We run reception areas in banks, offices and showrooms. We want a wheeled reception robot with a touch screen on its chest to greet visitors and lead them to the right desk. We will operate the robots ourselves and pay for their repairs.

1. A friendly, human-like figure with head and arms, and no cables showing. It need not gesture or carry anything.
2. A 21.5 inch full-HD touch screen, its whole face between 750 and 1,300 mm above the floor.
3. At most 700 mm wide, 650 mm deep, 1,750 mm tall and 45 kg. It turns on the spot within an 800 mm circle.
4. At least 0.7 m/s on level indoor floors. It climbs a 1:12 ramp and holds itself there.
5. It finds its own way, notices a person's leg within 1 m anywhere in the half-circle ahead, and stops from full speed before a downward step in front of it.
6. An emergency stop that staff can reach. They must still be able to push the robot away by hand, even with its power off.
7. 24 V, 48 W on average, six hours on a charge. It recharges unattended in under 10 hours at our existing docks: 2 A, two contacts 70 mm apart, 95 mm above the floor.
8. It stays upright under a 30 N touch anywhere, and under a push at shoulder height of a fifth of its weight. It survives 150 N down on the screen's top edge and 100 N down on the side of the head.
9. Our technicians reach battery, electronics and display with hand tools, without damaging the body.
10. 200 a year, at a middling price; looks matter, but tooling must suit that number.
11. The maker is a general equipment builder with machining, plastics, casting, fabrication, finishing and electronics, in house or at regular suppliers.

The designer's answer:

## What a tall, light robot has to survive

I budget 38 kg, so the weight is 373 N. Positions are from a central mast: x to the robot's left, y to the rear. The cases that shape the design are:

- A 30 N touch at the crown, 1.55 m up: 46.5 N m.
- A fifth of the weight, 75 N, at a shoulder 1.2 m up: 90 N m.
- A 1:12 ramp: 373 / 12 = 31 N along the slope.
- A visitor leaning on the screen: 150 N, well ahead of the mast.

## Choices at the brief's limits

| Question | Chosen | Set aside, and why |
|---|---|---|
| Where to drive | Two wheels near the middle, y = -27 | Axle at the rear casters' line, y = 161: the screen's lower corners sweep 506 mm from it, a circle of 1,010 mm |
| What steadies it | Four casters, two ahead and two behind; they resist a sideways touch, but one from front or back and the push ask for more | One ahead and one behind on the centreline: only the tyres resist a sideways push; past 172 N x 0.19 m = 33 N m, and so under the 46.5 of a touch, the body lurches about 3° onto the suspension's stop |
| Wheel mounting | Sprung swing arms | Rigid: backing over the foot of the ramp, the tyres hang 196 x 168 / 364 / 12 = 7.5 mm off the floor |
| Screen support | Both hands hold it | A stalk from the chest crosses an open gap of some 90 mm at the screen's mid-height, with the leads on it |
| Obstacle scanner | Low in the nose | On the head, its level beam passes over people's legs |
| Body shells | Vacuum-formed ABS | Injection moulds for shells this large are too much tooling for 200 a year; hand-laid glass fibre needs much labour on each |

## Wheels that keep the floor without tipping the robot

Each 150 mm wheel hangs on an arm pivoted 97 mm ahead of its axle. It drops 11 mm and rises 10 mm, against the 7.5 mm that the ramp asks. A soft spring gives 32 N at 157 mm from the pivot, so 32 x 157 / 97 = 52 N at the tyre. The unit's own weight brings this to about 86 N, and the casters keep about 201 N.

Separate arms would each keep pushing with their own force, so only the casters would resist a lean: 201 N x 0.107 m = 21.5 N m. A 6 mm steel tie therefore bolts the arms together, and the 380 mm track works too: 21.5 + 172 x 0.19 = 54 N m before the far casters lift.

Each motor gives 0.191 N m. Through 25:1 at 80% that is 3.8 N m, or 51 N at the tyre and 101 N for the pair, against 31 N on the ramp. At 3,000 rpm the wheels could reach 0.94 m/s; I run them at 0.83. The gearhead's bearings carry the wheel: an estimated 210 N if the suspension is fully up and the tie puts everything on one side, against a 450 N radial rating.

Spring-applied brakes of 0.12 N m give 2 x 0.12 x 25 / 0.075 = 80 N. On a slippery floor grip sets the limit, at an estimated 44 N.

## A low floor and one mast

The 3 mm base plate lies 32 mm above the floor. Raised decks hold the 72 mm casters, and a welded angle frame carries a 6 mm deck for the mast. The battery sits low behind the motors and leaves downward.

The mast is 30 x 30 x 1.5 steel tube. The 75 N push at the shoulder puts 76 N m on the mast's foot: 76,000 / 1,548 mm³ = 49 MPa, against a yield of 235.

The lower body hangs from the mast's waist. Six slotted brackets are then set to wherever its rim lies, up to 4 mm up or down, which takes up forming and welding errors.

## Arms that are also cable ducts

The hollow arms are fixed. Spigots are bonded into bored elbows and clocked by 5 mm pins. Bores of 28 mm at the elbow and 20 mm at the wrist pass the screen's leads with their plugs. The screen can shift 2 mm each way on the hands until its eight screws are tight, so two bonded arms need not match exactly.

The screen leans back 18°. A load on its top edge acts at y = -159, inside the trailing front casters' contact at y = -183, so it does not tip the robot forward.

## Seeing legs and steps

The scanner's beam is 85 mm up, 5 mm over the caster nuts. Its slot runs round both front pods and gives ±102°. Four 12 mm ribs tie the strip below the slot to the shell. The widest rib shades about 3.4°, while a 70 mm leg at 1 m fills 4°. Five ultrasonic pairs help, two of them at the rear.

Two sensors under the screen see the floor 450 mm ahead of the front casters. A stop takes 38 x 0.83² / (2 x 44) = 0.30 m, plus 0.05 m for 60 ms of reaction. Three more sensors look straight down for turning and backing. A forward pair that trips at a fixed 1 m would take drops of up to about 76 mm for floor, so this pair reports the distance itself: 917 mm on the level, along a beam that leans 24°. The controller stops the robot when the distance grows by 20 mm within 100 mm of travel, which is a drop of 20 x 0.91 = 18 mm. A 1:12 ramp adds 100 / 12 = 8 mm, or up to 12 mm with the robot's own tilt. On a ramp less than about 0.7 m long the robot still tilts up while the beam is past the top: 8 x (1 + 450 / 364) / 0.91 = 20 mm, which would stop it. The map must mark such ramps; the robot climbs them, and runs the next 0.5 m, at 0.2 m/s without this limit, on the sensors that look straight down. The beam's spot is 90 mm long, so an edge shows in full only 45 mm later, which leaves 0.40 m for the stop.

With the floor beyond 970 mm the robot does not start forward, but it may back off; a ramp just ahead gives 960. That still passes drops of up to about 50 mm, so the first 0.5 m after a start or a turn is run at 0.2 m/s. From there the front sensors that look straight down can stop it: 17 mm, plus 12 mm of reaction, against the 43 mm that they stand ahead of the casters' contact. Casters still turned forward after backing leave only 3 mm, which the new stance must mend. They overlook drops of less than 35 mm. The smallest drops that both kinds catch have to be tested against what the casters can safely roll down. The safety edge round the base is only 7 mm proud, so it is a last resort.

## Pieces and how they are made

| Family | Material | Process, and what it asks |
|---|---|---|
| Body and head shells, screen housing | ABS, 2.5 mm; base 3 mm | Vacuum forming and routing: lapped seams, with the tool on the side that must fit |
| Neck, ear cups | ABS | Injection moulding: small tools, draft, hidden gates |
| Upper arms, elbows, forearms | PA6 | Rotational moulding: even walls, 0.4 mm glue line for scatter |
| Seam and chin strips | PA12 | Powder sintering: curved strip, bosses and post in one |
| Screen frame, waist plate; hands | ABS | Routed; turned |
| Plates, decks, swing arms, brackets | Steel S235 | Laser cutting, folding; powder coat or zinc |
| Electronics tray, screen bracket | Aluminium 5052 | Laser cutting, folding |
| Axles, pivot pins | Steel C45 | Turning; pins hardened and ground |
| Wheel hubs | Aluminium 6061 | Turning |
| Tyres | Natural rubber | Compression moulding |

Motors, gearheads, casters, battery, scanner, display, computers and switches are bought.

## Power, stop and leads

The 24 V, 15 Ah pack holds 360 Wh. Two rear contacts stand 70 mm apart and 95 mm up, like the dock's; the lower body's setting can shift them 4 mm, which the dock has to allow. The stop button on the back drops both drive relays and the brake relay, and leaves the computers on. Holding a second button opens the brakes from the battery, even with the main switch off. For a flat battery the brakes must also have a mechanical hand release that staff can work from outside and that springs shut when let go; its way out through the shell has to be worked out. Leads climb the mast and pass through neck and arms.

## Building it and opening it again

The chassis comes first, with casters, drives, scanner and mast. The lower body goes over the mast, then the sides with their arms, the chest, head, screen, electronics and battery.

For service, four screws free the skirt's rear cover over the electronics, and four free the back panel over the screen computer. The display comes out with twelve screws from behind. The head's crown lifts off magnets and uncovers two of the four screws of its rear half. For the battery, the robot is laid on its back and four hatch screws come out.

## Verdicts

| Need | Result |
|---|---|
| Figure, hidden cables | Met; a short antenna shows at the screen's edge |
| Screen height | Met: 840 to 1,154 mm, within 750 to 1,300 |
| Size | Met as drawn: 620 x 550 x 1,550 mm, within 700 x 650 x 1,750; open for the wider stance, above all in depth |
| Mass | Met by budget: 38 of 45 kg; to be weighed with the new stance |
| Turning circle | Met as drawn: about 720 of 800 mm, set by the screen's corners; to be worked out again with the casters further out |
| Speed | Met: 0.83 m/s, 0.7 asked |
| Ramp | Force met, 101 N to climb and 80 N to hold against 31 N; grip to be tested |
| Finding its way | Scanner and computer are in the model; the software has to be proved on site |
| Leg ahead | ±102° covers the half-circle; a leg straight behind the widest rib shows only about 0.6° at 1 m, to be tested; if it is missed, that rib must be turned edge-on |
| Step ahead | Met on paper at full speed for drops of more than about 18 mm: 0.35 m of 0.40 m; to be tested on slippery floors, and for the smallest drop that is caught |
| Stop, pushing by hand | Stop met, 1,120 mm up on the back; the brakes open with the main switch off, but the force to turn the gearmotors by pushing has to be measured; missed with a flat battery, since the brakes need current to open |
| Running time | Met by a new pack at 48 W: 360 / 48 = 7.5 h, 6 asked; worn to 80% it gives just 6 h and must be changed. The average of 48 W isn't shown, and has to be measured over a day |
| Charging | Met on current: 15 / 2 = 7.5 h, under 10; the buyer must tell us the docks' voltage, and docking is to be tested |
| 30 N touch | Sideways 46.5 of 54 N m, but of 50 with the casters turned inward, too close on estimated loads. Not shown fore and aft: the weaker way holds at most 201 x 0.364 / 2 = 37 N m before casters lift and the robot rocks on its springs. The new stance must hold both, and rocking is to be tested |
| Push of a fifth of the weight | Missed: at most 45 N at the shoulder sideways and 31 N fore and aft before casters lift, 75 N asked |
| 150 N on screen, 100 N on head | Balance met, even at the screen's corner: 150 x (0.267 - 0.087) = 27 of 50 N m; strength of bonded arms and head to be tested |
| Service access | Met; for the battery, the robot must lie on padding that clears the buttons on its back |
| Price | Not costed: pieces, labour and tooling for 200 a year have to be quoted |
| Maker | Rotational moulding and powder sintering to be confirmed with its suppliers |

The missed push is the main fault, since the robot could fall on someone: the casters stand only 100 to 115 mm from the centreline, where 90 N m against 373 N asks at least 240 mm from the centre of weight in every direction, even with the casters turned inward, and more while the sprung wheels take their share. Four casters that far out, with swivels at 240 + 20 = 260 mm and a reach of 48 mm beyond, would sweep 2 x (260 x 1.41 + 48) = 829 mm, so the base needs more of them on a wider and longer stance. That already takes 2 x (260 + 48) = 616 of the 650 mm depth, so its fit in the size limits and the 800 mm circle, the wheels' travel on ramps and the distance at which steps are seen have to be worked out anew. The scanner's slot also weakens the base shell. Under a 100 N push I estimate 34 MPa, against a yield near 40. That leaves little for a wall formed thin, so the ribs must be backed from inside, then tested. Behind ±102° the robot relies on its map and sonars, so it backs at no more than 0.3 m/s. The arms are bonded, so a broken one is replaced whole.

The model that follows still has the old casters and brakes, and slot ribs without backing. I will not release it for building until all three are changed.

design.py (build123d, millimetres) builds the pieces and their assembly, and ends with product, the parts list, where each made piece names the folder of its shop programs. Its other words: bodies: what moves as one, the first standing still; joins: how the copies of a body hold; joints: a tree, each at 0 in the pose drawn; stops: copies that meet at the end of a range; couples: gears, screws, belts and cables; rolls: how it runs on the floor; springs: their two ends; cables: drawn only; order: each copy with the way it comes from, and how far; show: about six seconds of the product at work; along: threaded on before the wire is fixed; carries: the load of its use; yearly: how many are made in a year; spec: the ratings, loads, sizes and flows of such a product; drives: what moves each axis. Part 1 of 4:

FILE: design.py
"""Wheeled reception robot with a 21.5 inch chest screen. It faces -y, its left is +x, and the mast stands on the z axis."""

import functools
import math

from build123d import *


# ---------------------------------------------------------------- shells
WALL, BASE_WALL, BOND = 2.5, 3, 0.2  # BOND: the glue line in a lap
LAP, BUTT = WALL + BOND, BOND / 2  # BUTT: what a trimmed edge stands back from its seam
RIM_Z, KNEE_Z, HIP_Z, WAIST_Z, HEAD_Z = 32, 452, 846, 853, 1437

# Base: a rounded triangle, as radii at 15 degree steps from the tail to the nose, that flares out of the oval knee
PLAN = (275, 270, 251, 228, 219, 233, 267, 312, 333, 328, 298, 265, 248)
KNEE_OVAL = (124, 110)
BASE_ROWS = [(20, 1.012), (55, 0.997), (90, 0.972), (130, 0.89), (170, 0.73), (210, 0.52), (250, 0.34), (290, 0.21), (340, 0.11), (400, 0.035), (470, -0.012)]  # z, share of the flare
KNEE_EDGE = 8
POD_SEAMS = ((0, 215), (120, 250), (240, 250))  # bearing from the tail, distance from the mast
SEAM_R, SEAM_DEPTH, SEAM_END_Z = 8, 1.3, 42
SLOT_H, SLOT_Z, SLOT_END = 14, 85, 116  # the lidar's slot runs round both front pods, as far as this bearing
SLOT_RIBS, SLOT_RIB_W = (136, 156), 12  # bearings of the ribs that tie the bumper's strip to the shell above
KNEE_HOLE = (176, 132)
KNEE_SCREWS = [(x, y) for x in (-72, 72) for y in (-63, 63)]
FORMER_T, KNEE_INSERT_D = 12, 6
RING_SIDE_Z, RING_FRONT_Z = 428, 414
BUMPER_ROWS = [(30, 4), (33, 6.5), (42, 7), (51, 6), (54, 3)]  # z, how far it stands out
RIM_SCREW_Z, RIM_SCREW_BEARINGS = 46, (12, 120, 171, -171, -120, -12)  # sunk in the bumper
SONARS = ((180, 250), (123, 165), (-123, 165), (0, 160), (0, 72))  # bearing, z; the low pair that looks level astern
SONAR_PITCH, SONAR_HOLE = 25, 20
PRESENCE_Z, PRESENCE_PITCH, PRESENCE_HOLE = 390, 30, 16
SWITCH_Z, PANEL_HOLE = 215, 22.3  # IEC 60947-5-1 hole for 22 mm devices
CONTACT_Z, CONTACT_PITCH, JACK_Z, BEACON_Z, BUMPER_LEAD_Z = 95, 70, 120, 98, 42

SKIRT_ROWS = [(435, 126, 112), (470, 126, 112), (530, 132, 116), (580, 141, 123), (630, 153, 132), (690, 164, 139), (740, 164, 135), (790, 153, 122), (830, 139, 108), (875, 120, 90)]  # z, half width, half depth
SKIRT_TOP = 808
FORMER_Z, FORMER_INSIDE, FORMER_GAP = 700, (140, 115), 208
COVER_SCREWS, COVER_PLAY = [(s * x, z) for x, z in ((42, KNEE_Z + 6.5), (122, FORMER_Z)) for s in (1, -1)], 0.8  # x, z: the skirt's rear half comes off for the electrics
HIP_SEAM = ((0, 692), (40, 699), (72, 719), (115, 761), (155, 787), (180, 795))  # x, z
WAIST_SPIGOT, WAIST_HOLE = 8, (96, 72)
WAIST_SCREWS = [(x, y) for x in (-57, 57) for y in (-18, 18)]

TORSO_SPLIT, TORSO_FULL = 3, 2.4
TORSO_ROWS = [(835, 129, -102, 94), (865, 123, -97, 89), (915, 114, -92, 80), (980, 113, -96, 78), (1060, 124, -111, 82), (1125, 143, -121, 83), (1185, 158, -120, 83),
              (1232, 162, -105, 81), (1262, 158, -81, 73), (1283, 136, -52, 55), (1294, 100, -23, 30), (1298, 46, -1, 7)]  # z, half width, front, back
SHOULDER_X, SHOULDER_Z, SHOULDER_LEAN = 141, 1200, 6
PANEL_SEAM = ((118, 1175), (92, 1158), (76, 1128), (68, 1060), (67, 950), (67, 840))  # x, z, from the armpit down
ARMPIT_Z, SIDE_EDGE_X = 1181, 46
NECK_SEAT_R, NECK_SEAT_Z = 96, 1287
BACK_SCREWS = [(s * x, z) for s in (1, -1) for x, z in ((57, 900), (80, 1205))]
RELEASE_Z, STOP_Z, GAUGE_Z = 1175, 1120, 1060  # brake release, stop button and gauge
MIC_Z, MIC_HOLE = 1266, 8
CREASE_X, CREASE_Z, CREASE_RISE, CREASE_DEPTH = 108, 1171, 6, 0.8  # the crease across the chest, from armpit to armpit
BLOCK_D, BLOCK_H, INSERT_HOLE = 16, 9, (5, 9)

# Arms: hollow, rotationally moulded; their spigots are bonded and cross-pinned in the bored ends of elbow and hand
ARM_WALL, ELBOW_WALL, ARM_CORNER, ARM_LEAN = 3.5, 5.5, 1, 4
ARM_SEAM_X, ARM_SEAM_W, ARM_SEAM_DEPTH = 16, 2, 0.6  # the seam round the shoulder, from its face
ELBOW = Vector(180, -25, 950)
ARM_ROWS = [(0, 0, 32, 33), (65, 1, 34, 36), (130, 0, 39, 42), (175, -7, 48, 51), (215, -15, 57, 59), (255, -21, 60, 62), (290, -25, 53, 54), (314, -28, 35, 34), (324, -29, 9, 9)]  # above the elbow: z, x, half width, half depth
ELBOW_ROWS = [(-33, 0, 33, 0, 32), (-33, -5, 30, -35, 32), (-34, -9, 25, -68, 33), (-35, -12, 6, -90, 34), (-37, -14, -27, -90, 35)]  # y and z in the crook, y and z outside, half width
FOREARM_ROOT, FOREARM_R = Vector(0, -50, -48), (35, 34, 31, 26)
SOCKET, FOREARM_SOCKET, WRIST_SOCKET = (56, 20), (60, 20), (30, 12)  # diameter and depth
ARM_GLUE = 0.4  # the glue line takes up the mouldings' 1%
SPIGOT_BORE, WRIST_BORE, ARM_CABLE_D = 28, 20, 22  # each passes a plug beside a lead
ARM_PIN, ELBOW_PIN, HAND_PIN = 5, (8, 10), (7, 26)  # ISO 2338 pins, bonded in jig-drilled holes, clock the joints: distance from the joint's face, length
SHOULDER_SCREWS, SHOULDER_CABLE = ((0, 30), (0, -30), (-34, 0)), (-8, 0)  # y, z on the shoulder's face
RIVET_NUT_D = 9
HAND_X, HAND_D, HAND_H, HAND_PCD = 135, 84, 14, 54
HAND_INSERT, HAND_HOLE, HAND_WASHER = (6, 9), 9, (5.3, 15, 2)  # the screen floats 2 each way on the hands until its screws are tight

# Screen
SCREEN_W, SCREEN_H, SCREEN_EDGE, SCREEN_T, SCREEN_R = 535, 330, 15, 26, 6
SCREEN_FLANGE, SCREEN_BEVEL, SCREEN_BLEND = 11, 17.5, 4  # the housing is screwed to the frame by a flat flange, so that its forming scatter reaches no fit
SCREEN_LAND, FRAME_BACK = SCREEN_EDGE + WALL, BUTT - SCREEN_EDGE  # the frame leaves a tenth for the free face of the formed flange
GLASS_GAP, PANEL_GAP, FRAME_NOTCH = 1.5, 2, (18, 9)  # room round glass and display; the notches' width and the wall that they leave
FRAME_SCREW_Y, FRAME_PILOT = (45, 145), (2.3, 9)
STEP_X, STEP_Z, STEP_TILT, STEP_D, STEP_L = 230, -8.5, 6, 8, 8  # two sensors in the frame's underside see the floor 450 ahead of the casters, outside the tyres' tracks
SCREEN_Y, SCREEN_Z, SCREEN_LEAN = -268, 840, 18  # its lower front edge
PICTURE, GLASS_T, BEZEL_T, LCD = (476, 268), 2, 1, (495, 292, 10)
CARRIER, CARRIER_T, PANEL_PITCH, PANEL_BOSS = (490, 124), 1.5, (476, 100), 9  # the panel's screws lie outboard of the arms
CONTROLLER = (110, 100, 8)  # the display's controller, on its back
ANTENNA_Y, ANTENNA_Z, ANTENNA_HOLE, SMA_D, SMA_L = 5, -8.5, 6.5, 6.35, 13  # SMA bulkhead, 1/4-36

# Head: a barrel about the ear axis
HEAD_R, HEAD_ARC, HEAD_CONE, HEAD_X, COLLAR_R = 110, 130, 24, 125, 42.5
EYE_X, EYE_Y, EYE_D, EYE_FLOOR_R, EYE_CONE, PUPIL_D, PUPIL_T = 52, -88, 26, 14.5, 30, 14, 2
EYE_BODY_D, EYE_BODY_H, EYE_SCREW_X = 42, 8, 17
MOUTH_W, MOUTH_Z, MOUTH_H, MOUTH_R = 32, -55, 10, 1.6
CROWN_PLAN, CROWN_FOOT, CROWN_LEAN = ((0, 111), (25, 108), (45, 101), (60, 90), (72, 73), (79, 40), (80, 0)), 24, 9
LID_R, MAGNET_X, MAGNET = 62, 53, (10, 3)  # the crown is the lid of a service opening
STRIP_X, STRIP_W, CHIN_X, CHIN_W, CHIN_POST = (46, 110), 30, (46, 90), 100, (50, -14)  # strips, bonded in the face, lap the seam of the head's halves from inside
SHELL_SCREW_X, SHELL_SCREW_Y, SHELL_SINK, STRIP_BOSS, STRIP_INSERT_D = 71, (8, 42), 6.8, (9, 8), 4  # the rear half is screwed to them, under the crown and at the nape
EAR_X, EAR_D, EAR_DISC_D, EAR_T, EAR_SEAT = 117.5, 120, 88, 3, 13.5
EAR_BOARD, EAR_BOARD_Z, EAR_POST_D, SPEAKER_HOLE, SPEAKER_PITCH = (116, 72), 5.5, 8, 47, 42
EAR_CABLE, EAR_POST_HOLE, EAR_RIBS = (48, 0), 9.2, 12
GRILLE_HOLE, GRILLE_PITCH, GRILLE_RINGS = 2.5, 6, 4
PORT_D, PORT_X, PORT_WAY = 2, 50, (66, -75)  # four microphones listen through the head's underside; y and z of their line
NECK_R, NECK_FOOT_R, NECK_TOP = 40, 48, 1385.5
GATE_RELIEF = 12  # a hole in the head bracket clears the stub of the neck's sprue

# ---------------------------------------------------------------- chassis and drives
THIN, SHEET, THICK, HEAVY = 2, 3, 4, 6
PLATE_Z, PLATE_INSET = 32, 13
PLATE_CORNER, EDGE_BREAK = 2, 0.4  # hands reach under the base: the plate's corners are rounded, and its cut edges broken on both faces
# The lower body hangs from the waist and finds its own place. Six brackets are then set to its rim, 3.5 each way in plan and 4 up or down, which takes up forming and welding
RIM_W, RIM_LEAN, RIM_PLAY, RIM_SLIDE, RIM_REACH, RIM_HOLE, RIM_WASHER = 24, 5, 0.4, 4, 30, 12, (5.3, 20, 1.5)
U_NUT_W, U_NUT_T, U_NUT_THROAT, U_NUT_BARREL = 12, 0.6, 15, 4
FLOOR = PLATE_Z + SHEET
TRACK, AXLE_Y, WHEEL_D, WHEEL_W, RIM_D = 380, -27, 150, 44, 110
WHEEL_NOTCH = (156, 75)  # inner edge, half length
CASTER_H, CASTER_D, CASTER_W, CASTER_TRAIL, CASTER_HOLES, CASTER_ROOM, CASTER_MOUTH = 72, 56, 24, 20, (52, 36), 53, 78
CASTERS = ((115, -203), (-115, -203), (100, 161), (-100, 161))
FRONT_DECK, REAR_DECK = (-149, -231, 150), (105, 188, 134)  # y of the web, y of the free edge, half width
LIDAR_Y, LIDAR_HOLES, LIDAR_NOTCH = -208, 43, (100, 60)
LIDAR_BEAM, LIDAR_STUD, LIDAR_FLATS = 38, 6, 5.5  # its beam above its foot; its standoffs' stud and hexagon
LIDAR_Z = SLOT_Z - LIDAR_BEAM
LIDAR_LIFT = LIDAR_Z - FLOOR  # standoffs lift the beam over the front deck and the casters' nuts
DROPS, DROP_D = ((178, -226), (-178, -226), (0, 232)), 12  # sensors that look down beside the casters, for turning and backing
ANGLE, RAIL_X, RAIL_Y, RAIL_L, RAIL_Z = 25, 126, -22, 318, 173
DECK_SCREW_X, DECK_SCREW_PITCH = 112, 90
BATTERY, BATTERY_Y, BATTERY_PLAY, HATCH_PITCH = (190, 80, 120), 62, 0.75, (56, 106)
HOOP_W, PAD_T, PAD_FITTED = 30, 5, 3.5
BATTERY_TOP = PLATE_Z + BATTERY[2]
WEB_X, GEAR_SIDE, GEAR_RISE, GEAR_PCD, GEAR_L, GEAR_BOSS = 158, 80, 13, 94, 46, (34, 7)  # 80 mm gearhead flange
SHAFT_D, SHAFT_L, KEY, MOTOR_L, BRAKE, ENCODER = 15, 35, 5, 57, (48, 30), (44, 18)
PIVOT_Y, PIVOT_Z, PIVOT_SPAN, PIVOT_D, BUSH_D, BUSH_FLANGE = -97, -23, 80, 8, 12, 1.5  # from the wheel's axis
PIVOT_INSIDE = PIVOT_SPAN + THICK + 2 * BUSH_FLANGE + 0.8
PIVOT_X = WEB_X + (THICK - PIVOT_SPAN) / 2
PIVOT_SCREW_PITCH, PIVOT_EYE, PIVOT_NOSE = 50, 11, 13
DROOP, BUMP = 6.5, 6.1  # degrees: the wheels drop 11 and rise 10; the foot and the crest of a 1:12 ramp ask 7.5
# A tie bolts the two arms together, so that they swing as one and the tyres' track of 380 steadies the robot sideways
TIE_X, TIE_Z, TIE_H, TIE_PITCH = 136, 25, 32, 16  # its screws from the middle, and its middle above the wheels' axis
HEEL_Y, BUFFER = 85, (10, 3)  # both stops are rubber
SPRING_X, SPRING_Y, SPRING_Z, SPRING_D, SPRING_WIRE = -14, 60, 8, 18, 1.5  # from the gearhead's face and the wheel's axis
SPRING_L = RAIL_Z - WHEEL_D / 2 - SPRING_Z
GUIDE_D, GUIDE_L = 12, 64
HUB_FACE, HUB_WEB, HUB_PILOT, HUB_PCD = 28, 7, 26, 38
SHAFT_END = SHAFT_L - THICK
HUB_Z = TRACK / 2 - WHEEL_W / 2 - WEB_X - THICK

# ---------------------------------------------------------------- mast and electrics
MAST, MAST_WALL, MAST_FOOT, MAST_FOOT_Y, GUSSET = 30, 1.5, (96, 126), -15, (30, 60)
MAST_BOLTS, BOLT_ACCESS = [(s * 35, y) for s in (1, -1) for y in (35, -64)], 16  # driven from below, through the battery's opening and two holes
MAST_Z = RAIL_Z + 2 * HEAVY
MAST_L = NECK_TOP - WALL - HEAVY - MAST_Z
CAP_D, CAP_SCREWS, CAP_CABLES, CAP_CABLE_D = 68, ((-26, 0), (26, 0)), ((0, 25), (0, -25)), 16
WAIST_FLANGE, FLANGE_PLAY, TRUNK_X, TRUNK_D = (134, 56), 0.6, 31, 22
SHOULDER_PLATE, BRACKET_H, BRACKET_L, BRACKET_HOLES = (92, 84), 80, 119, ((-107, 28), (-107, -28))
TRAY, TRAY_Z, TRAY_BOLTS, TIES_Z = (190, 320), 640, (-140, 85), (360, 1090)
COMPUTER_Z, COMPUTER_PITCH = 975, 106
BOARD, BOARD_AT, BOARD_T, BOARD_HOLES = (170, 150), (0, 30), 1.6, [(x, y) for x in (-80, 80) for y in (-70, 70)] + [(-11, -70), (0, 20)]
STANDOFF, STANDOFF_D = 8, 4.2
NAV_AT, NAV_PITCH, DRIVER_X, DRIVER_Y, DRIVER_PITCH, RANGER_Y, RANGER_PITCH = (0, 133), 116, 56, -101, 88, -82, 56
CAMERA_FOLD, CAMERA_TILT, CAMERA_DROP, CAMERA_SCREWS = -63, 18, 16.5, ((-10.5, 0), (10.5, 0))  # the lens stands in the mouth and looks up at a visitor's face
CAMERA_W, CAMERA_FOOT_SCREWS = 30, ((-9, -47), (9, -47))  # driven through the opening under the crown
MODULE_X, MODULE_Y, MODULE_PITCH = 82, 27, 46  # behind the seam and the speakers, so that their screws lie open when the rear shell is off
SOCKETS = {"battery": (-66, -64), "switch": (-27, -64), "left drive": (44, -67), "right drive": (64, -67), "charge": (-78, -46), "step": (-78, 2), "screen": (-78, 16), "head": (-78, 30), "presence": (-78, 44), "bumper": (-78, 58),
           "brakes": (78, 8), "back panel": (78, 25), "navigation": (78, 44), "dock": (78, 58), "left signals": (-62, 69), "drop": (-40, 69), "sonar": (40, 69), "right signals": (61, 69)}

CLEAR = {3: 3.4, 4: 4.5, 5: 5.5, 6: 6.6}
STANDS = (Align.CENTER, Align.CENTER, Align.MIN)
HANGS = (Align.CENTER, Align.CENTER, Align.MAX)
SIDES = (1, -1)
FLIP = Rot(180, 0, 0)


def tan(degrees):
    return math.tan(math.radians(degrees))


def grid(dx, dy):
    return [(x * dx / 2, y * dy / 2) for x in SIDES for y in SIDES]


def circle(d, count, start=0):
    return [(d / 2 * math.cos(a), d / 2 * math.sin(a)) for k in range(count) for a in [math.radians(start + 360 * k / count)]]


SCREEN = Pos(0, SCREEN_Y, SCREEN_Z) * Rot(90 - SCREEN_LEAN, 0, 0) * Pos(0, SCREEN_H / 2, 0)
SHOULDERS = [Pos(s * SHOULDER_X, 0, SHOULDER_Z) * Rot(0, 90 + s * (SHOULDER_LEAN - 90), 0) for s in SIDES]  # x points out of the shoulder's face
HANDS = [SCREEN * Pos(s * HAND_X, 0, -SCREEN_T) * FLIP for s in SIDES]
AXLES = [Plane((s * (WEB_X + THICK), AXLE_Y, WHEEL_D / 2), x_dir=(0, s, 0), z_dir=(s, 0, 0)).location for s in SIDES]
EARS = [Plane((s * EAR_X, 0, HEAD_Z), x_dir=(0, s, 0), z_dir=(s, 0, 0)).location for s in SIDES]
EYES = [Pos(s * EYE_X, EYE_Y + LAP, HEAD_Z) * Rot(90, 0, 0) for s in SIDES]
TRAY_FACE = Plane((0, MAST / 2, TRAY_Z), x_dir=(-1, 0, 0), z_dir=(0, 1, 0)).location
FOREARM_FACE = Plane(FOREARM_ROOT, x_dir=(1, 0, 0), z_dir=Plane(SCREEN).z_dir)
WRIST = FOREARM_FACE.to_local_coords((HANDS[0] * Pos(0, 0, HAND_H)).position - ELBOW)
FOREARM_L, FOREARM_SHIFT = WRIST.Z, math.hypot(WRIST.X, WRIST.Y)
FOREARM_TURNS = [math.degrees(math.atan2(WRIST.Y, s * WRIST.X)) for s in SIDES]
GEARHEADS = [axle * Rot(0, 0, s * DROOP) for s, axle in zip(SIDES, AXLES)]  # level with the base plate at full droop
GEAR_SCREWS = [(x, y + GEAR_RISE) for x, y in circle(GEAR_PCD, 4, 45)]
HAND_SCREWS = circle(HAND_PCD, 4, 45)
EAR_POSTS, EAR_SCREWS = circle(EAR_DISC_D, 3, 90), circle(EAR_DISC_D, 3, 150)


# ================================================================ modelling helpers
def eased(rows, count):
    """Rows at even steps on a smooth curve through the given ones."""
    steps = [math.dist(a, b) for a, b in zip(rows, rows[1:])]
    rates = [[(v - u) / h for u, v in zip(a, b)] for a, b, h in zip(rows, rows[1:], steps)]
    slopes = [rates[0], *([(p * k + q * h) / (h + k) for p, q in zip(a, b)] for a, b, h, k in zip(rates, rates[1:], steps, steps[1:])), rates[-1]]
    out = []
    for i in range(count):
        s, k = i * sum(steps) / (count - 1), 0
        while k < len(steps) - 1 and s > steps[k]:
            s, k = s - steps[k], k + 1
        t, h = s / steps[k], steps[k]
        out.append([(1 + 2 * t) * (1 - t) ** 2 * a + t * (1 - t) ** 2 * h * p + t * t * (3 - 2 * t) * b + t * t * (t - 1) * h * q for a, b, p, q in zip(rows[k], rows[k + 1], slopes[k], slopes[k + 1])])
    return out


BEARINGS = [15 * k for k in range(3, 27)]


def oval(z, half, front, back, x=0, y=0, full=2):
    """A section as 24 points: widest on the line through y, reaching front and back from it; full is 2 for an ellipse."""
    points = []
    for bearing in BEARINGS:
        s, c = math.sin(math.radians(bearing)), math.cos(math.radians(bearing))
        r = (abs(s) ** full + abs(c) ** full) ** (-1 / full)
        depth = (back - front) / 2 + (back + front) / 2 * math.tanh(3 * c) / math.tanh(3)
        points.append(Vector(x + half * r * s, y + depth * r * c, z))
    return points


def skin(sections, out=0.0, fan=False):
    """The solid lofted through the sections, grown by out along its normals; fan: the sections turn round a bend."""
    rings = []
    for i, ring in enumerate(sections):
        below, above = sections[max(i - 1, 0)], sections[min(i + 1, len(sections) - 1)]
        points = [p + (above[k] - below[k]).cross(ring[(k + 1) % len(ring)] - ring[k - 1]).normalized() * out for k, p in enumerate(ring)]
        if i in (0, len(sections) - 1):
            end = Plane(sum(points, Vector()) / len(points), z_dir=(ring[8] - ring[0]).cross(ring[16] - ring[0]))
            points = [p.project_to_plane(end) for p in points]
        rings.append(points)
    if fan:
        wall = Face.make_surface_from_array_of_points([[*ring, ring[0]] for ring in rings], tol=0.01)
        return Solid(Shell([wall, *(Face(Wire([edge])) for edge in wall.edges() if edge.is_closed)]))
    return Solid.make_loft([Wire([Edge.make_spline(ring, periodic=True, parameters=list(range(len(ring) + 1)))]) for ring in rings])


def within(x=(-500, 500), y=(-500, 500), z=(-500, 2000)):
    return Solid.make_box(x[1] - x[0], y[1] - y[0], z[1] - z[0], Plane((x[0], y[0], z[0])))


def outline(body, z):
    """The body's section at height z, laid on the XY plane."""
    cut = (body & within(z=(z, 2000))).faces().filter_by(Plane.XY).sort_by(Axis.Z)[0]
    return Face(Wire([Edge.make_spline([cut.outer_wire() @ (k / 96) - Vector(0, 0, z) for k in range(96)], periodic=True)]))


def spot(body, start, way):
    """Where a line from start, inside the body, leaves it: z along the normal, x level."""
    point, normal = max(body.find_intersection_points(Axis(start, way)), key=lambda hit: (hit[0] - Vector(start)).dot(Vector(way)))
    return Plane(point, x_dir=Vector(0, 0, 1).cross(normal), z_dir=normal).location


def half_section(*corners):
    """A profile to revolve about z, from (radius, z) corners."""
    return Face(Wire.make_polygon([(r, 0, z) for r, z in corners]))


def bores(places, d, depth=12):
    """Round cutters that reach depth to each side of their places."""
    return [place * Solid.make_cylinder(d / 2, 2 * depth, Plane((0, 0, -depth))) for place in places]


def fold(edge, onward, inside, width, t, leg, angle=90):
    """A bend of radius t and its straight leg. edge: the middle of the sheet's edge on the face inside the bend."""
    with BuildPart() as bend:
        with BuildSketch(Plane(edge, x_dir=onward, z_dir=Vector(onward).cross(Vector(inside)))):
            with BuildLine():
                middle = JernArc((0, -t / 2), (1, 0), 1.5 * t, angle)
                PolarLine(middle @ 1, leg, angle)
            trace(line_width=t)
        extrude(amount=width / 2, both=True)
    return bend.part


# ================================================================ the skins that the shells are cut from
def base_section(z, flare, out=0):
    knee = oval(z, KNEE_OVAL[0], -KNEE_OVAL[1], KNEE_OVAL[1])
    plan = [Vector(0, PLAN[abs((b // 15 + 12) % 24 - 12)], z).rotate(Axis.Z, -b) for b in BEARINGS]
    ring = [p + (q - p) * flare for p, q in zip(knee, plan)]
    return [p + Vector(0, 0, 1).cross(ring[(k + 1) % len(ring)] - ring[k - 1]).normalized() * out for k, p in enumerate(ring)]


@functools.cache
def base_skin(out=0):
    return skin([base_section(*row) for row in eased(BASE_ROWS, 28)], out)


@functools.cache
def skirt_skin(out=0):
    return skin([oval(z, a, -b, b) for z, a, b in eased(SKIRT_ROWS, 20)], out)


@functools.cache
def torso_skin(out=0):
    return skin([oval(z, a, front - TORSO_SPLIT, back - TORSO_SPLIT, y=TORSO_SPLIT, full=TORSO_FULL) for z, a, front, back in eased(TORSO_ROWS, 34)], out)


def on_base(bearing, z, aside=0):
    turn = Rot(0, 0, -bearing)
    return spot(base_skin(), (turn * Pos(aside, 0, z)).position, Plane(turn).y_dir)


def on_torso(x, z, way=1):
    return spot(torso_skin(), (x, 0, z), (0, way, 0))


@functools.cache
def base_places():
    return {"sonar": [on_base(b, z, s * SONAR_PITCH / 2) for b, z in SONARS for s in SIDES], "presence": [on_base(180, PRESENCE_Z, s * PRESENCE_PITCH / 2) for s in SIDES],
            "switch": [on_base(0, SWITCH_Z)], "jack": [on_base(0, JACK_Z)], "contact": [on_base(0, CONTACT_Z, s * CONTACT_PITCH / 2) for s in SIDES],
            "beacon": [on_base(0, BEACON_Z)], "bumper": [on_base(0, BUMPER_LEAD_Z)], "rim": [on_base(b, RIM_SCREW_Z) for b in RIM_SCREW_BEARINGS]}


BASE_HOLES = {"sonar": SONAR_HOLE, "presence": PRESENCE_HOLE, "switch": PANEL_HOLE, "jack": 8.1, "contact": CLEAR[5], "beacon": MIC_HOLE, "bumper": CLEAR[4], "rim": CLEAR[4]}


@functools.cache
def slot_openings():
    """The openings of the lidar's slot from left to right, each as the places of its two round ends: z level and out of the wall, x along it to the left."""
    bearings = (SLOT_END, *SLOT_RIBS)
    walls = [Plane(on_base(s * bearing, SLOT_Z)) for s in SIDES for bearing in bearings[::s]]
    left, *ribs, right = [Plane(wall.origin, x_dir=wall.x_dir, z_dir=(wall.z_dir.X, wall.z_dir.Y, 0)).location for wall in walls]
    ends = [left, *(rib * Pos(s * (SLOT_RIB_W + SLOT_H) / 2, 0) for rib in ribs for s in SIDES), right]
    return list(zip(ends[::2], ends[1::2]))


@functools.cache
def pod_seam(bearing, distance):
    """The centre line of the round groove that marks off a pod; it runs out under the bumper."""
    way = Vector(0, 1, 0).rotate(Axis.Z, -bearing)
    cut = Plane(way * distance, z_dir=way)
    face = (base_skin(SEAM_R - SEAM_DEPTH) & within(z=(SEAM_END_Z, KNEE_Z))).split(cut).faces().filter_by(cut)[0]
    arch = Wire([e for e in face.edges() if e.geom_type != GeomType.LINE and e.bounding_box().size.Z > 1])
    first, *points, last = arch.positions([k / 32 for k in range(33)])
    out = (first - last).normalized() * 2.5 * SEAM_DEPTH
    line = Edge.make_spline([first + out, *points, last - out])
    return Wire([line.trim(k / 16, (k + 1) / 16) for k in range(16)])


def base_body(depth):
    """The base as a solid, depth under its outer face."""
    with BuildPart() as body:
        add(base_skin(-depth))
        add(within(z=(RIM_Z - 9, KNEE_Z - depth)), mode=Mode.INTERSECT)
        fillet(body.faces().sort_by(Axis.Z)[-1].edges(), KNEE_EDGE - depth)
    return body.part


def side_body(depth):
    """The torso under its chest and back panels, with the left shoulder's flat."""
    with BuildPart() as body:
        add(torso_skin(-LAP - depth))
        add(SHOULDERS[0] * within(x=(-depth, 100), z=(-130, 150)), mode=Mode.SUBTRACT)
    return body.part


def head_body(out=0):
    reach, r = HEAD_X + 12, HEAD_ARC + out
    x, y = r * math.sin(math.radians(HEAD_CONE)), HEAD_R - HEAD_ARC + r * math.cos(math.radians(HEAD_CONE))
    end = y - (reach - x) * tan(HEAD_CONE)
    with BuildPart() as body:
        with BuildSketch(Plane.XZ.rotated((180, 0, 0))):
            with BuildLine():
                ThreePointArc((-x, y), (0, HEAD_R + out), (x, y))
                Polyline((x, y), (reach, end), (reach, 0), (-reach, 0), (-reach, end), (-x, y))
            make_face()
        revolve(axis=Axis.X)
    return body.part


def face_body(depth):
    """The head with its two eye dishes, depth under its outer face."""
    r = EYE_FLOOR_R + depth * tan(45 - EYE_CONE / 2)
    with BuildPart() as dish:
        revolve(half_section((0, -depth), (r, -depth), (r + (30 + depth) * tan(EYE_CONE), 30), (0, 30)), axis=Axis.Z)
        if depth:
            fillet(dish.faces().sort_by(Axis.Z)[0].edges(), depth)
    with BuildPart() as body:
        add(head_body(-depth))
        add([Pos(s * EYE_X, EYE_Y, 0) * Rot(90, 0, 0) * dish.part for s in SIDES], mode=Mode.SUBTRACT)
    return body.part


def spigot(socket, depth):
    """A spigot below z = 0 that slips into the socket, or the room inside it."""
    r, end = socket[0] / 2 - ARM_GLUE - depth, depth - socket[1]
    with BuildPart() as stub:
        with BuildSketch(Plane.XZ):
            with BuildLine():
                if depth:
                    root = RadiusArc((r, 0), (r + depth, depth), depth)
                    Polyline(root @ 1, (0, depth + 2), (0, end), (r, end), root @ 0)
                else:
                    Polyline((0, 1), (0, end), (r - 1, end), (r, end + 1), (r, 1), close=True)
            make_face()
        revolve(axis=Axis.Z)
    return stub.part


def cross_pin(frame, bearing, z, r):
    """A place on a spigot or socket about the frame's z axis, pointing out of it."""
    return frame * Rot(0, 0, bearing) * Pos(r, 0, z) * Rot(0, 90, 0)


SHOULDER_ON_ARM = Pos(-ELBOW) * SHOULDERS[0]


def upper_arm_body(depth):
    sections = [oval(z, a, -b, b, x, z * tan(ARM_LEAN)) for z, x, a, b in eased(ARM_ROWS, 26)]
    with BuildPart() as body:
        add(skin(sections, -depth))
        if depth:
            add(within(z=(depth, 400)), mode=Mode.INTERSECT)
        else:
            add(SHOULDER_ON_ARM * within(x=(ARM_SEAM_X, ARM_SEAM_X + ARM_SEAM_W), z=(-200, 150)) - skin(sections, -ARM_SEAM_DEPTH), mode=Mode.SUBTRACT)
        add(SHOULDER_ON_ARM * within(x=(-100, depth), z=(-130, 150)), mode=Mode.SUBTRACT)
        add(spigot(SOCKET, depth))
    return body.part


def elbow_body(depth):
    crook, outside = (FOREARM_FACE.from_local_coords((0, s * FOREARM_R[0], 0)) for s in SIDES)
    sections = []
    for y0, z0, y1, z1, half in eased([*ELBOW_ROWS, (crook.Y, crook.Z, outside.Y, outside.Z, FOREARM_R[0])], 14):
        middle, across = Vector(0, y0 + y1, z0 + z1) / 2, Vector(0, y0 - y1, z0 - z1) / 2
        sections.append([middle + Vector(p.X, 0, 0) + across * p.Y for p in oval(0, half, -1, 1)])
    with BuildPart() as body:
        add(skin(sections, -depth, fan=True))
        if depth:
            split(bisect_by=Plane.XY.offset(-depth), keep=Keep.BOTTOM)
            split(bisect_by=FOREARM_FACE.offset(-depth), keep=Keep.BOTTOM)
    return body.part


def forearm_body(depth):
    rows = [(FOREARM_L * k / 3, FOREARM_SHIFT * k / 3, r) for k, r in enumerate(FOREARM_R)]
    with BuildPart() as body:
        add(skin([oval(z, r, -r, r, x) for z, x, r in eased(rows, 10)], -depth))
        if depth:
            add(within(z=(depth, FOREARM_L - depth)), mode=Mode.INTERSECT)
            fillet(body.faces().filter_by(Plane.XY).sort_by(Axis.Z)[-1].edges(), ARM_CORNER)
        add([spigot(FOREARM_SOCKET, depth), Pos(FOREARM_SHIFT, 0, FOREARM_L) * FLIP * spigot(WRIST_SOCKET, depth)])
    return body.part


def screen_body(depth):
    """The housing's dish on a wide flat land, depth under its outer face."""
    land, floor = depth - SCREEN_LAND, depth - SCREEN_T
    shift = depth * math.tan(math.atan2(land - floor, SCREEN_BEVEL - SCREEN_FLANGE) / 2)
    with BuildPart() as body:
        for z, inset in ((land, SCREEN_FLANGE + shift), (floor, SCREEN_BEVEL + shift)):
            with BuildSketch(Plane.XY.offset(z)):
                RectangleRounded(SCREEN_W - 2 * inset, SCREEN_H - 2 * inset, 2 * SCREEN_R - shift)
        loft(ruled=True)
        fillet(body.faces().sort_by(Axis.Z)[0].edges(), SCREEN_BLEND - depth)
        add(within((-400, 400), (-300, 300), (land, 0)))
        fillet(body.faces().filter_by(Plane.XY).sort_by(Axis.Z)[1].inner_wires()[0].edges(), SCREEN_BLEND - WALL + depth)
    return body.part


# ================================================================ lower body
def make_base_shell():
    with BuildPart() as shell:
        add(base_body(0))
        add(within(z=(RIM_Z, KNEE_Z + 1)), mode=Mode.INTERSECT)
        for seam in POD_SEAMS:
            path = pod_seam(*seam)
            add(Solid.sweep(Face(Wire.make_circle(SEAM_R, Plane(path @ 0, z_dir=path % 0))), path), mode=Mode.SUBTRACT)
        add(base_body(BASE_WALL), mode=Mode.SUBTRACT)
        with BuildSketch(Plane.XY.offset(KNEE_Z)):
            Ellipse(KNEE_HOLE[0] / 2, KNEE_HOLE[1] / 2)
            with Locations(KNEE_SCREWS):
                Circle(CLEAR[5] / 2)
        extrude(amount=2 * BASE_WALL, both=True, mode=Mode.SUBTRACT)
        for left, right in slot_openings():  # the lidar's slot
            with BuildPart(mode=Mode.SUBTRACT):
                with BuildSketch(Plane.XY.offset(SLOT_Z)):
                    Polygon(*[tuple((end * Pos(0, 0, out)).position)[:2] for end, out in ((left, 30), (left, -30), (right, -30), (right, 30))], align=None)
                extrude(amount=SLOT_H / 2, both=True)
                add(bores((left, right), SLOT_H, 30))
        add([cutter for name, d in BASE_HOLES.items() for cutter in bores(base_places()[name], d, 8)], mode=Mode.SUBTRACT)
    return shell.part


def knee_saddle():
    """The knee ring's lower edge from the side: deepest at front and back."""
    y = KNEE_OVAL[1] + 12
    return Edge.make_three_point_arc((0, -y, RING_FRONT_Z), (0, 0, RING_SIDE_Z), (0, y, RING_FRONT_Z))


def make_knee_ring():
    with BuildPart() as ring:
        add(base_skin(LAP))
        with BuildSketch(Plane.YZ):
            with BuildLine():
                edge = add(Plane.YZ.to_local_coords(knee_saddle())).edge()
                (y0, z0, _), (y1, z1, _) = edge @ 0, edge @ 1
                Polyline((y1, z1), (y1 + 20, z1), (y1 + 20, KNEE_Z - BUTT), (y0 - 20, KNEE_Z - BUTT), (y0 - 20, z0), (y0, z0))
            make_face()
        extrude(amount=200, both=True, mode=Mode.INTERSECT)
        add(base_skin(BOND), mode=Mode.SUBTRACT)
    return ring.part


ON_COVER = [spot(skirt_skin(), (x, 0, z), (0, 1, 0)) for x, z in COVER_SCREWS]
FORMER_PLAY = 0.15
COVER_INSERTS = [place * Pos(0, 0, -WALL - FORMER_PLAY) for place in ON_COVER]
KNEE_FLANGE, HIP_FORMER = Pos(0, 0, KNEE_Z + BUTT), Pos(0, 0, FORMER_Z - FORMER_T / 2)


def insert_holes(former, places):
    return bores([former.inverse() * place for place in places], *INSERT_HOLE)


def knee_flange_blank():
    with BuildPart() as blank:
        with BuildSketch():
            add(outline(skirt_skin(-WALL - FORMER_PLAY), KNEE_Z + FORMER_T / 2))
            Ellipse(KNEE_HOLE[0] / 2, KNEE_HOLE[1] / 2, mode=Mode.SUBTRACT)
        extrude(amount=FORMER_T)
    return blank.part


def make_knee_flange():
    with BuildPart() as flange:
        add(knee_flange_blank())
        with Locations(KNEE_SCREWS):
            Hole(KNEE_INSERT_D / 2)
        add(insert_holes(KNEE_FLANGE, COVER_INSERTS[:2]), mode=Mode.SUBTRACT)
    return flange.part


def hip_former_blank():
    """Open at the back, where the electronics tray goes in."""
    with BuildPart() as blank:
        with BuildSketch():
            add(outline(skirt_skin(-WALL - 2 * FORMER_PLAY), FORMER_Z - FORMER_T / 2))
            Ellipse(*FORMER_INSIDE, mode=Mode.SUBTRACT)
            Rectangle(FORMER_GAP, 200, align=(Align.CENTER, Align.MIN), mode=Mode.SUBTRACT)
        extrude(amount=FORMER_T)
    return blank.part


def make_hip_former():
    with BuildPart() as former:
        add(hip_former_blank())
        add(insert_holes(HIP_FORMER, COVER_INSERTS[2:]), mode=Mode.SUBTRACT)
    return former.part


def make_skirt_half():
    with BuildPart() as half:
        add(skirt_skin())
        add(within(y=(-500, -BUTT), z=(KNEE_Z + BUTT, SKIRT_TOP)), mode=Mode.INTERSECT)
        add(skirt_skin(-WALL), mode=Mode.SUBTRACT)
    return half.part


def make_skirt_cover():
    with BuildPart() as cover:
        add(skirt_skin())
        add(within(y=(BUTT, 500), z=(KNEE_Z + COVER_PLAY, SKIRT_TOP)), mode=Mode.INTERSECT)
        add(skirt_skin(-WALL), mode=Mode.SUBTRACT)
        add(bores(ON_COVER, CLEAR[4], 6), mode=Mode.SUBTRACT)
    return cover.part


def hip_outline():
    with BuildSketch(Plane.XZ.offset(BUTT)) as face:
        with BuildLine():
            Spline(*[(-x, z) for x, z in HIP_SEAM[:0:-1]], *HIP_SEAM)
            x, z = HIP_SEAM[-1]
            Polyline((x, z), (x, HIP_Z - BUTT), (-x, HIP_Z - BUTT), (-x, z))
        make_face()
    return face.sketch


def make_hip_half():
    with BuildPart() as half:
        add(skirt_skin(LAP))
        extrude(hip_outline(), amount=200, dir=(0, -1, 0), mode=Mode.INTERSECT)
        add(skirt_skin(BOND), mode=Mode.SUBTRACT)
    return half.part


def make_waist_plate():
    band = WAIST_Z - HIP_Z
    with BuildPart() as plate:
        extrude(outline(skirt_skin(LAP), HIP_Z), amount=band, dir=(0, 0, 1))
        extrude(outline(torso_skin(-LAP - WALL - 0.4), WAIST_Z + WAIST_SPIGOT), amount=band + WAIST_SPIGOT, dir=(0, 0, 1))
        with BuildSketch():
            RectangleRounded(*WAIST_HOLE, 8)
            with Locations(WAIST_SCREWS):
                Circle(CLEAR[5] / 2)
        extrude(amount=band + WAIST_SPIGOT, mode=Mode.SUBTRACT)
    return plate.part


def make_bumper():
    with BuildPart() as strip:
        add(skin([base_section(z, 1, out) for z, out in eased(BUMPER_ROWS, 9)]))
        add(base_skin(0.05), mode=Mode.SUBTRACT)
        add(bores(base_places()["rim"], 9), mode=Mode.SUBTRACT)
    return strip.part


# ================================================================ torso
def panel_outline():
    """The chest and back panels from the front: along the shoulders' faces, under the arms, and round the neck's seat."""
    edge = lambda z: (SHOULDER_X - 0.3 + (z - SHOULDER_Z) * tan(SHOULDER_LEAN), z)
    with BuildSketch(Plane.XZ) as face:
        with BuildLine():
            Spline(edge(ARMPIT_Z), *PANEL_SEAM)
            Polyline(edge(ARMPIT_Z), edge(1320), (0, 1320), (0, PANEL_SEAM[-1][1]), PANEL_SEAM[-1])
        make_face()
        mirror(about=Plane.YZ)
        with Locations((0, NECK_SEAT_Z + NECK_SEAT_R)):
            Circle(NECK_SEAT_R, mode=Mode.SUBTRACT)
    return face.sketch


def torso_panel(way):
    with BuildPart() as panel:
        add(torso_skin())
        add(within(y=sorted((TORSO_SPLIT + way * BUTT, way * 500)), z=(WAIST_Z + BUTT, 2000)), mode=Mode.INTERSECT)
        add(torso_skin(-WALL), mode=Mode.SUBTRACT)
        extrude(panel_outline(), amount=200, both=True, mode=Mode.INTERSECT)
    return panel.part


@functools.cache
def chest_crease():
    """The centre line of the round groove across the chest; it fades out toward the armpits."""
    shares = [k / 8 for k in range(-8, 9)]
    line = Edge.make_spline([(on_torso(CREASE_X * u, CREASE_Z + CREASE_RISE * u**2, -1) * Pos(0, 0, SEAM_R - CREASE_DEPTH * (1 - 1.4 * u**6))).position for u in shares])
    return Wire([line.trim(k / 7, (k + 1) / 7) for k in range(7)])


def make_chest_panel():
    path = chest_crease()
    with BuildPart() as panel:
        add(torso_panel(-1))
        add(Solid.sweep(Face(Wire.make_circle(SEAM_R, Plane(path @ 0, x_dir=(path % 0).cross(Vector(0, 0, 1)).cross(path % 0), z_dir=path % 0))), path), mode=Mode.SUBTRACT)
        add(bores([on_torso(0, MIC_Z, -1)], MIC_HOLE), mode=Mode.SUBTRACT)
    return panel.part


def make_back_panel():
    with BuildPart() as panel:
        add(torso_panel(1))
        add(bores([on_torso(x, z) for x, z in BACK_SCREWS], CLEAR[4]) + bores([on_torso(0, z) for z in (RELEASE_Z, STOP_Z, GAUGE_Z)], PANEL_HOLE), mode=Mode.SUBTRACT)
    return panel.part


def on_shoulder(shoulder, points):
    return [shoulder * Pos(0, y, z) * Rot(0, 90, 0) for y, z in points]


@functools.cache
def make_left_side_panel():
    with BuildPart() as panel:
        add(side_body(0))
        add(within(x=(SIDE_EDGE_X, 500), z=(WAIST_Z + BUTT, 2000)), mode=Mode.INTERSECT)
        add(side_body(WALL), mode=Mode.SUBTRACT)
        add(bores(on_shoulder(SHOULDERS[0], SHOULDER_SCREWS), CLEAR[6]) + bores(on_shoulder(SHOULDERS[0], [SHOULDER_CABLE]), ARM_CABLE_D), mode=Mode.SUBTRACT)
        add(bores([on_torso(x, z) for x, z in BACK_SCREWS if x > 0], CLEAR[4]), mode=Mode.SUBTRACT)
    return panel.part


def make_right_side_panel():
    with BuildPart() as panel:
        add(mirror(make_left_side_panel(), about=Plane.YZ, mode=Mode.PRIVATE))
    return panel.part


def make_nut_block():
    r, bore = BLOCK_D / 2, INSERT_HOLE[0] / 2
    with BuildPart() as block:
        revolve(half_section((bore, 0), (r - 0.5, 0), (r, 0.5), (r, BLOCK_H - 1), (r - 1, BLOCK_H), (bore, BLOCK_H)), axis=Axis.Z)
    return block.part


def neck_body(depth):
    """The neck below its top face, which is z = 0, or the room inside it."""
    flare, foot = 1310 - NECK_TOP, NECK_SEAT_Z - NECK_TOP - 2
    top, waist = NECK_R - 1.2 - depth, NECK_R + 0.8 - depth
    with BuildPart() as body:
        with BuildSketch(Plane.XZ):
            with BuildLine():
                side = Line((top, -depth), (waist, flare))
                TangentArc(side @ 1, (NECK_FOOT_R - depth, foot), tangent=side % 1)
                Polyline((NECK_FOOT_R - depth, foot), (0, foot), (0, -depth), side @ 0)
            make_face()
        revolve(axis=Axis.Z)
        fillet(body.faces().sort_by(Axis.Z)[-1].edges(), WALL + 1 - depth)
    return body.part


def neck_seat():
    return Solid.make_cylinder(NECK_SEAT_R - 0.6, 200, Plane((0, -100, NECK_SEAT_Z + NECK_SEAT_R - NECK_TOP), z_dir=(0, 1, 0)))


NECK_HOLES = [(at, CLEAR[5]) for at in CAP_SCREWS] + [(at, CAP_CABLE_D) for at in CAP_CABLES]


def make_neck():
    with BuildPart() as neck:
        add(neck_body(0))
        add(neck_seat(), mode=Mode.INTERSECT)
        add(neck_body(WALL), mode=Mode.SUBTRACT)
        for at, d in NECK_HOLES:
            with Locations(at):
                Hole(d / 2, WALL)
    return neck.part


# ================================================================ arms and screen
BEHIND, UNDER = 90, 270  # the pins' bearings: behind the upper arm, under forearm and hand
UPPER_ARM_END, UPPER_ARM_PIN = Pos(0, 0, -SOCKET[1]) * FLIP, cross_pin(Pos(), BEHIND, -ELBOW_PIN[0], SOCKET[0] / 2)


@functools.cache
def make_left_upper_arm():
    with BuildPart() as arm:
        add(upper_arm_body(0))
        add(upper_arm_body(ARM_WALL), mode=Mode.SUBTRACT)
        add(bores(on_shoulder(SHOULDER_ON_ARM, SHOULDER_SCREWS), RIVET_NUT_D, 6), mode=Mode.SUBTRACT)
        add(bores(on_shoulder(SHOULDER_ON_ARM, [SHOULDER_CABLE]), ARM_CABLE_D, 6) + bores([UPPER_ARM_END], SPIGOT_BORE, 5) + bores([UPPER_ARM_PIN], ARM_PIN, 6), mode=Mode.SUBTRACT)
    return arm.part


def make_right_upper_arm():
    with BuildPart() as arm:
        add(mirror(make_left_upper_arm(), about=Plane.YZ, mode=Mode.PRIVATE))
    return arm.part


ELBOW_SOCKETS = [(Pos(), *SOCKET), (FOREARM_FACE.location, *FOREARM_SOCKET)]
ELBOW_PINS = [cross_pin(face, bearing, -ELBOW_PIN[0], d / 2 + ARM_WALL - ELBOW_PIN[1] - 0.5) for (face, d, _), bearing in zip(ELBOW_SOCKETS, (BEHIND, UNDER))]  # at their inner ends

def make_elbow():
    """Each socket is bored in the thick wall, as deep as its spigot; the pins' ends are filled over."""
    with BuildPart() as elbow:
        add(elbow_body(0))
        add(elbow_body(ELBOW_WALL), mode=Mode.SUBTRACT)
        for face, d, deep in ELBOW_SOCKETS:
            add(face * revolve(half_section((0, 1), (d / 2, 1), (d / 2, -deep - 1), (0, -deep - 1 - d / 2 / tan(59))), axis=Axis.Z, mode=Mode.PRIVATE), mode=Mode.SUBTRACT)
        add([pin * Solid.make_cylinder(ARM_PIN / 2, ELBOW_PIN[1] + 6) for pin in ELBOW_PINS], mode=Mode.SUBTRACT)
    return elbow.part


FOREARM_ENDS = [Pos(0, 0, -FOREARM_SOCKET[1]) * FLIP, Pos(FOREARM_SHIFT, 0, FOREARM_L + WRIST_SOCKET[1])]
FOREARM_PINS = [place for turn in FOREARM_TURNS for place in (cross_pin(Pos(), UNDER - turn, -ELBOW_PIN[0], FOREARM_SOCKET[0] / 2),
                                                              cross_pin(Pos(FOREARM_SHIFT, 0, FOREARM_L), UNDER - turn, HAND_H - HAND_PIN[0], WRIST_SOCKET[0] / 2))]


def make_forearm():
    """One pair of pin holes serves on the left, the other on the right."""
    with BuildPart() as arm:
        add(forearm_body(0))
        add(forearm_body(ARM_WALL), mode=Mode.SUBTRACT)
        add(bores(FOREARM_ENDS[:1], SPIGOT_BORE, 5) + bores(FOREARM_ENDS[1:], WRIST_BORE, 5) + bores(FOREARM_PINS, ARM_PIN, 6), mode=Mode.SUBTRACT)
    return arm.part


WRIST_PIN = cross_pin(Pos(), -UNDER, HAND_PIN[0], WRIST_SOCKET[0] / 2 - ARM_GLUE - ARM_WALL)  # at its inner end


def make_hand():
    r, bore, wrist = HAND_D / 2, WRIST_SOCKET[0] / 2, FOREARM_R[-1]
    with BuildPart() as hand:
        with BuildSketch(Plane.XZ):
            with BuildLine():
                Polyline((wrist + 1, HAND_H), (bore + 0.5, HAND_H), (bore, HAND_H - 0.5), (bore, 0), (r, 0), (r, 3))
                RadiusArc((r, 3), (wrist + 1, HAND_H), -17)
            make_face()
        revolve(axis=Axis.Z)
        with Locations(HAND_SCREWS):
            Cylinder(HAND_INSERT[0] / 2, HAND_INSERT[1], align=STANDS, mode=Mode.SUBTRACT)
        add(WRIST_PIN * Solid.make_cylinder(ARM_PIN / 2, r), mode=Mode.SUBTRACT)
    return hand.part


SCREEN_SCREWS = [(s * HAND_X + x, -y) for s in SIDES for x, y in HAND_SCREWS]
SCREEN_CABLES = [(s * HAND_X, 0) for s in SIDES]
SCREEN_HOLES = [(SCREEN_SCREWS, HAND_HOLE), (grid(*PANEL_PITCH), CLEAR[4]), (SCREEN_CABLES, TRUNK_D)]
FRAME_SCREWS = [(s * (SCREEN_W - SCREEN_FLANGE) / 2, k * y) for s in SIDES for k in SIDES for y in FRAME_SCREW_Y]
ANTENNA = Pos(-SCREEN_W / 2, ANTENNA_Y, ANTENNA_Z) * Rot(0, -90, 0)
STEPS = [Pos(s * STEP_X, -SCREEN_H / 2, STEP_Z) * Rot(90 - STEP_TILT, 0, 0) for s in SIDES]
PANEL_FACE = -GLASS_T - BEZEL_T


def screen_outline(inset=0):
    with BuildSketch() as face:
        RectangleRounded(SCREEN_W - 2 * inset, SCREEN_H - 2 * inset, SCREEN_R - inset)
    return face.sketch


def panel_window():
    with BuildSketch() as window:
        RectangleRounded(LCD[0] + 2 * PANEL_GAP, LCD[1] + 2 * PANEL_GAP, 4)
    return window.sketch


def make_screen_housing():
    with BuildPart() as housing:
        extrude(screen_outline(), amount=-SCREEN_T - 1)
        add(screen_body(0), mode=Mode.INTERSECT)
        add(screen_body(WALL), mode=Mode.SUBTRACT)
        for places, d in [*SCREEN_HOLES, (FRAME_SCREWS, CLEAR[3])]:
            with Locations(places):
                Hole(d / 2, SCREEN_T + 1)
    return housing.part


def make_screen_frame():
    """The white rim. The glass is taped all round to its ledge, which seals the display and takes a push off the glass's edge."""
    width, wall = FRAME_NOTCH
    with BuildPart() as frame:
        extrude(Pos(0, 0, FRAME_BACK) * screen_outline(), amount=SCREEN_EDGE)
        extrude(screen_outline(WALL), amount=-PANEL_FACE, both=True, mode=Mode.SUBTRACT)
        with BuildSketch():
            add(panel_window())
            with Locations([(s * STEP_X, wall + width - SCREEN_H / 2) for s in SIDES]):
                RectangleRounded(width, 2 * width, 4)
            with Locations((wall + width - SCREEN_W / 2, ANTENNA_Y)):
                RectangleRounded(2 * width, width, 4)
        extrude(amount=-SCREEN_EDGE, mode=Mode.SUBTRACT)
        with Locations([(x, y, FRAME_BACK) for x, y in FRAME_SCREWS]):
            Cylinder(FRAME_PILOT[0] / 2, FRAME_PILOT[1], align=STANDS, mode=Mode.SUBTRACT)
        add(bores([ANTENNA], ANTENNA_HOLE) + bores(STEPS, STEP_D), mode=Mode.SUBTRACT)
    return frame.part


def make_screen_bezel():
    """The dark border under the touch glass, which it spaces from the panel's frame."""
    with BuildPart() as bezel:
        with BuildSketch():
            RectangleRounded(LCD[0] + PANEL_GAP, LCD[1] + PANEL_GAP, 3)
            RectangleRounded(PICTURE[0] + 1, PICTURE[1] + 1, 1, mode=Mode.SUBTRACT)
        extrude(amount=BEZEL_T)
    return bezel.part


def make_screen_bracket():
    length, width, t = *CARRIER, CARRIER_T
    height = t + PANEL_BOSS - 0.5
    with BuildPart() as bracket:
        Box(length, width - 4 * t, t, align=STANDS)
        add([fold((0, s * (width / 2 - 2 * t), t), (0, s, 0), (0, 0, 1), length, t, height - 2 * t) for s in SIDES])
        for places, d in SCREEN_HOLES:
            with Locations(places):
                Hole(d / 2)
    return bracket.part


# ================================================================ head
def mouth_outline():
    with BuildSketch(Plane.XZ) as mouth:
        with BuildLine():
            Line((-MOUTH_W / 2, MOUTH_Z), (MOUTH_W / 2, MOUTH_Z))
            ThreePointArc((MOUTH_W / 2, MOUTH_Z), (0, MOUTH_Z - MOUTH_H), (-MOUTH_W / 2, MOUTH_Z))
        make_face()
        fillet(mouth.vertices(), MOUTH_R)
    return mouth.sketch


EYE_HOLES = [Pos(s * EYE_X, EYE_Y, 0) * Rot(90, 0, 0) for s in SIDES]
FACE_PORTS, REAR_PORTS = ([spot(head_body(), (s * PORT_X, 0, 0), (0, way * PORT_WAY[0], PORT_WAY[1])) for s in SIDES] for way in (-1, 1))


def make_face_shell():
    with BuildPart() as shell:
        add(face_body(0))
        add(face_body(WALL), mode=Mode.SUBTRACT)
        add(within((-HEAD_X, HEAD_X), (-500, -BUTT)), mode=Mode.INTERSECT)
        Cylinder(COLLAR_R, 2 * HEAD_R, align=HANGS, mode=Mode.SUBTRACT)
        Cylinder(LID_R, 2 * HEAD_R, align=STANDS, mode=Mode.SUBTRACT)
        add(bores(EYE_HOLES, EYE_D, 5) + bores(FACE_PORTS, PORT_D), mode=Mode.SUBTRACT)
        extrude(mouth_outline(), amount=HEAD_R, dir=(0, -1, 0), mode=Mode.SUBTRACT)
    return shell.part


def on_head(x, y, up):
    return spot(head_body(), (x, y, 0), (0, 0, up))


SHELL_SCREWS = [on_head(s * SHELL_SCREW_X, y, up) for y, up in zip(SHELL_SCREW_Y, SIDES) for s in SIDES]


def make_rear_head_shell():
    """It ends beside the ear cups' lips, so that it comes off backward with the ears in place."""
    end = EAR_X + LIP_Z - 2 * BOND
    with BuildPart() as shell:
        add(head_body())
        add(head_body(-WALL), mode=Mode.SUBTRACT)
        add(within((-end, end), (BUTT, 500)), mode=Mode.INTERSECT)
        with Locations(SHELL_SCREWS):
            CounterSinkHole(CLEAR[3] / 2, SHELL_SINK / 2, 2 * WALL, 90)
        Cylinder(COLLAR_R, 2 * HEAD_R, align=HANGS, mode=Mode.SUBTRACT)
        Cylinder(LID_R, 2 * HEAD_R, align=STANDS, mode=Mode.SUBTRACT)
        add(bores(REAR_PORTS, PORT_D), mode=Mode.SUBTRACT)
    return shell.part


STRIP_SEAT = WALL + BOND
ON_CROWN = spot(head_body(), (MAGNET_X, 0, 0), (0, 0, 1))
MAGNET_GAP = ON_CROWN * Pos(0, 0, BOND / 4 - MAGNET[1])  # where the crown's magnet meets the strip's


def seam_lap(x, width, screw_y, up):
    """A strip that lies inside both halves of the head. It serves left and right, so it has a boss to each side of the seam; the rear one takes the insert."""
    bosses = [on_head(SHELL_SCREW_X, s * screw_y, up) * Pos(0, 0, -STRIP_SEAT) for s in SIDES]
    with BuildPart() as lap:
        add(head_body(-STRIP_SEAT))
        add(head_body(-STRIP_SEAT - WALL), mode=Mode.SUBTRACT)
        add(within(x, (-width / 2, width / 2), sorted((0, up * HEAD_R))), mode=Mode.INTERSECT)
        with Locations([boss * Pos(0, 0, -1) for boss in bosses]):
            Cylinder(STRIP_BOSS[0] / 2, STRIP_BOSS[1] - 1, align=HANGS)
        add(bores(bosses, STRIP_INSERT_D), mode=Mode.SUBTRACT)
    return lap.part


def make_seam_strip():
    """Its inner end stands in the service opening and holds a magnet for the crown; it is narrow there, so that a driver passes to the chin screw."""
    with BuildPart() as strip:
        add(seam_lap(STRIP_X, STRIP_W, SHELL_SCREW_Y[0], 1))
        add([within((0, CHIN_POST[0] + 6), sorted((s * (MAGNET[0] / 2 + 3), s * STRIP_W))) for s in SIDES], mode=Mode.SUBTRACT)
        with Locations(MAGNET_GAP):
            Cylinder(MAGNET[0] / 2 + 2, MAGNET[1] + 2, align=HANGS)
        with Locations(MAGNET_GAP * Pos(0, 0, -MAGNET[1])):
            Cylinder(MAGNET[0] / 2 + 0.1, 2 * MAGNET[1], align=STANDS, mode=Mode.SUBTRACT)
    return strip.part


def make_chin_strip():
    """Its post is screwed under the head bracket, and holds the face until the ear cups are on."""
    top, (x, y) = NECK_TOP - HEAD_Z, CHIN_POST
    with BuildPart() as strip:
        with Locations((x, y, top)):
            Cylinder(4, HEAD_R, align=HANGS)
            Cylinder(1.2, 10, align=HANGS, mode=Mode.SUBTRACT)
        add(head_body(-STRIP_SEAT - 1), mode=Mode.INTERSECT)
        add(seam_lap(CHIN_X, CHIN_W, SHELL_SCREW_Y[1], -1))
    return strip.part
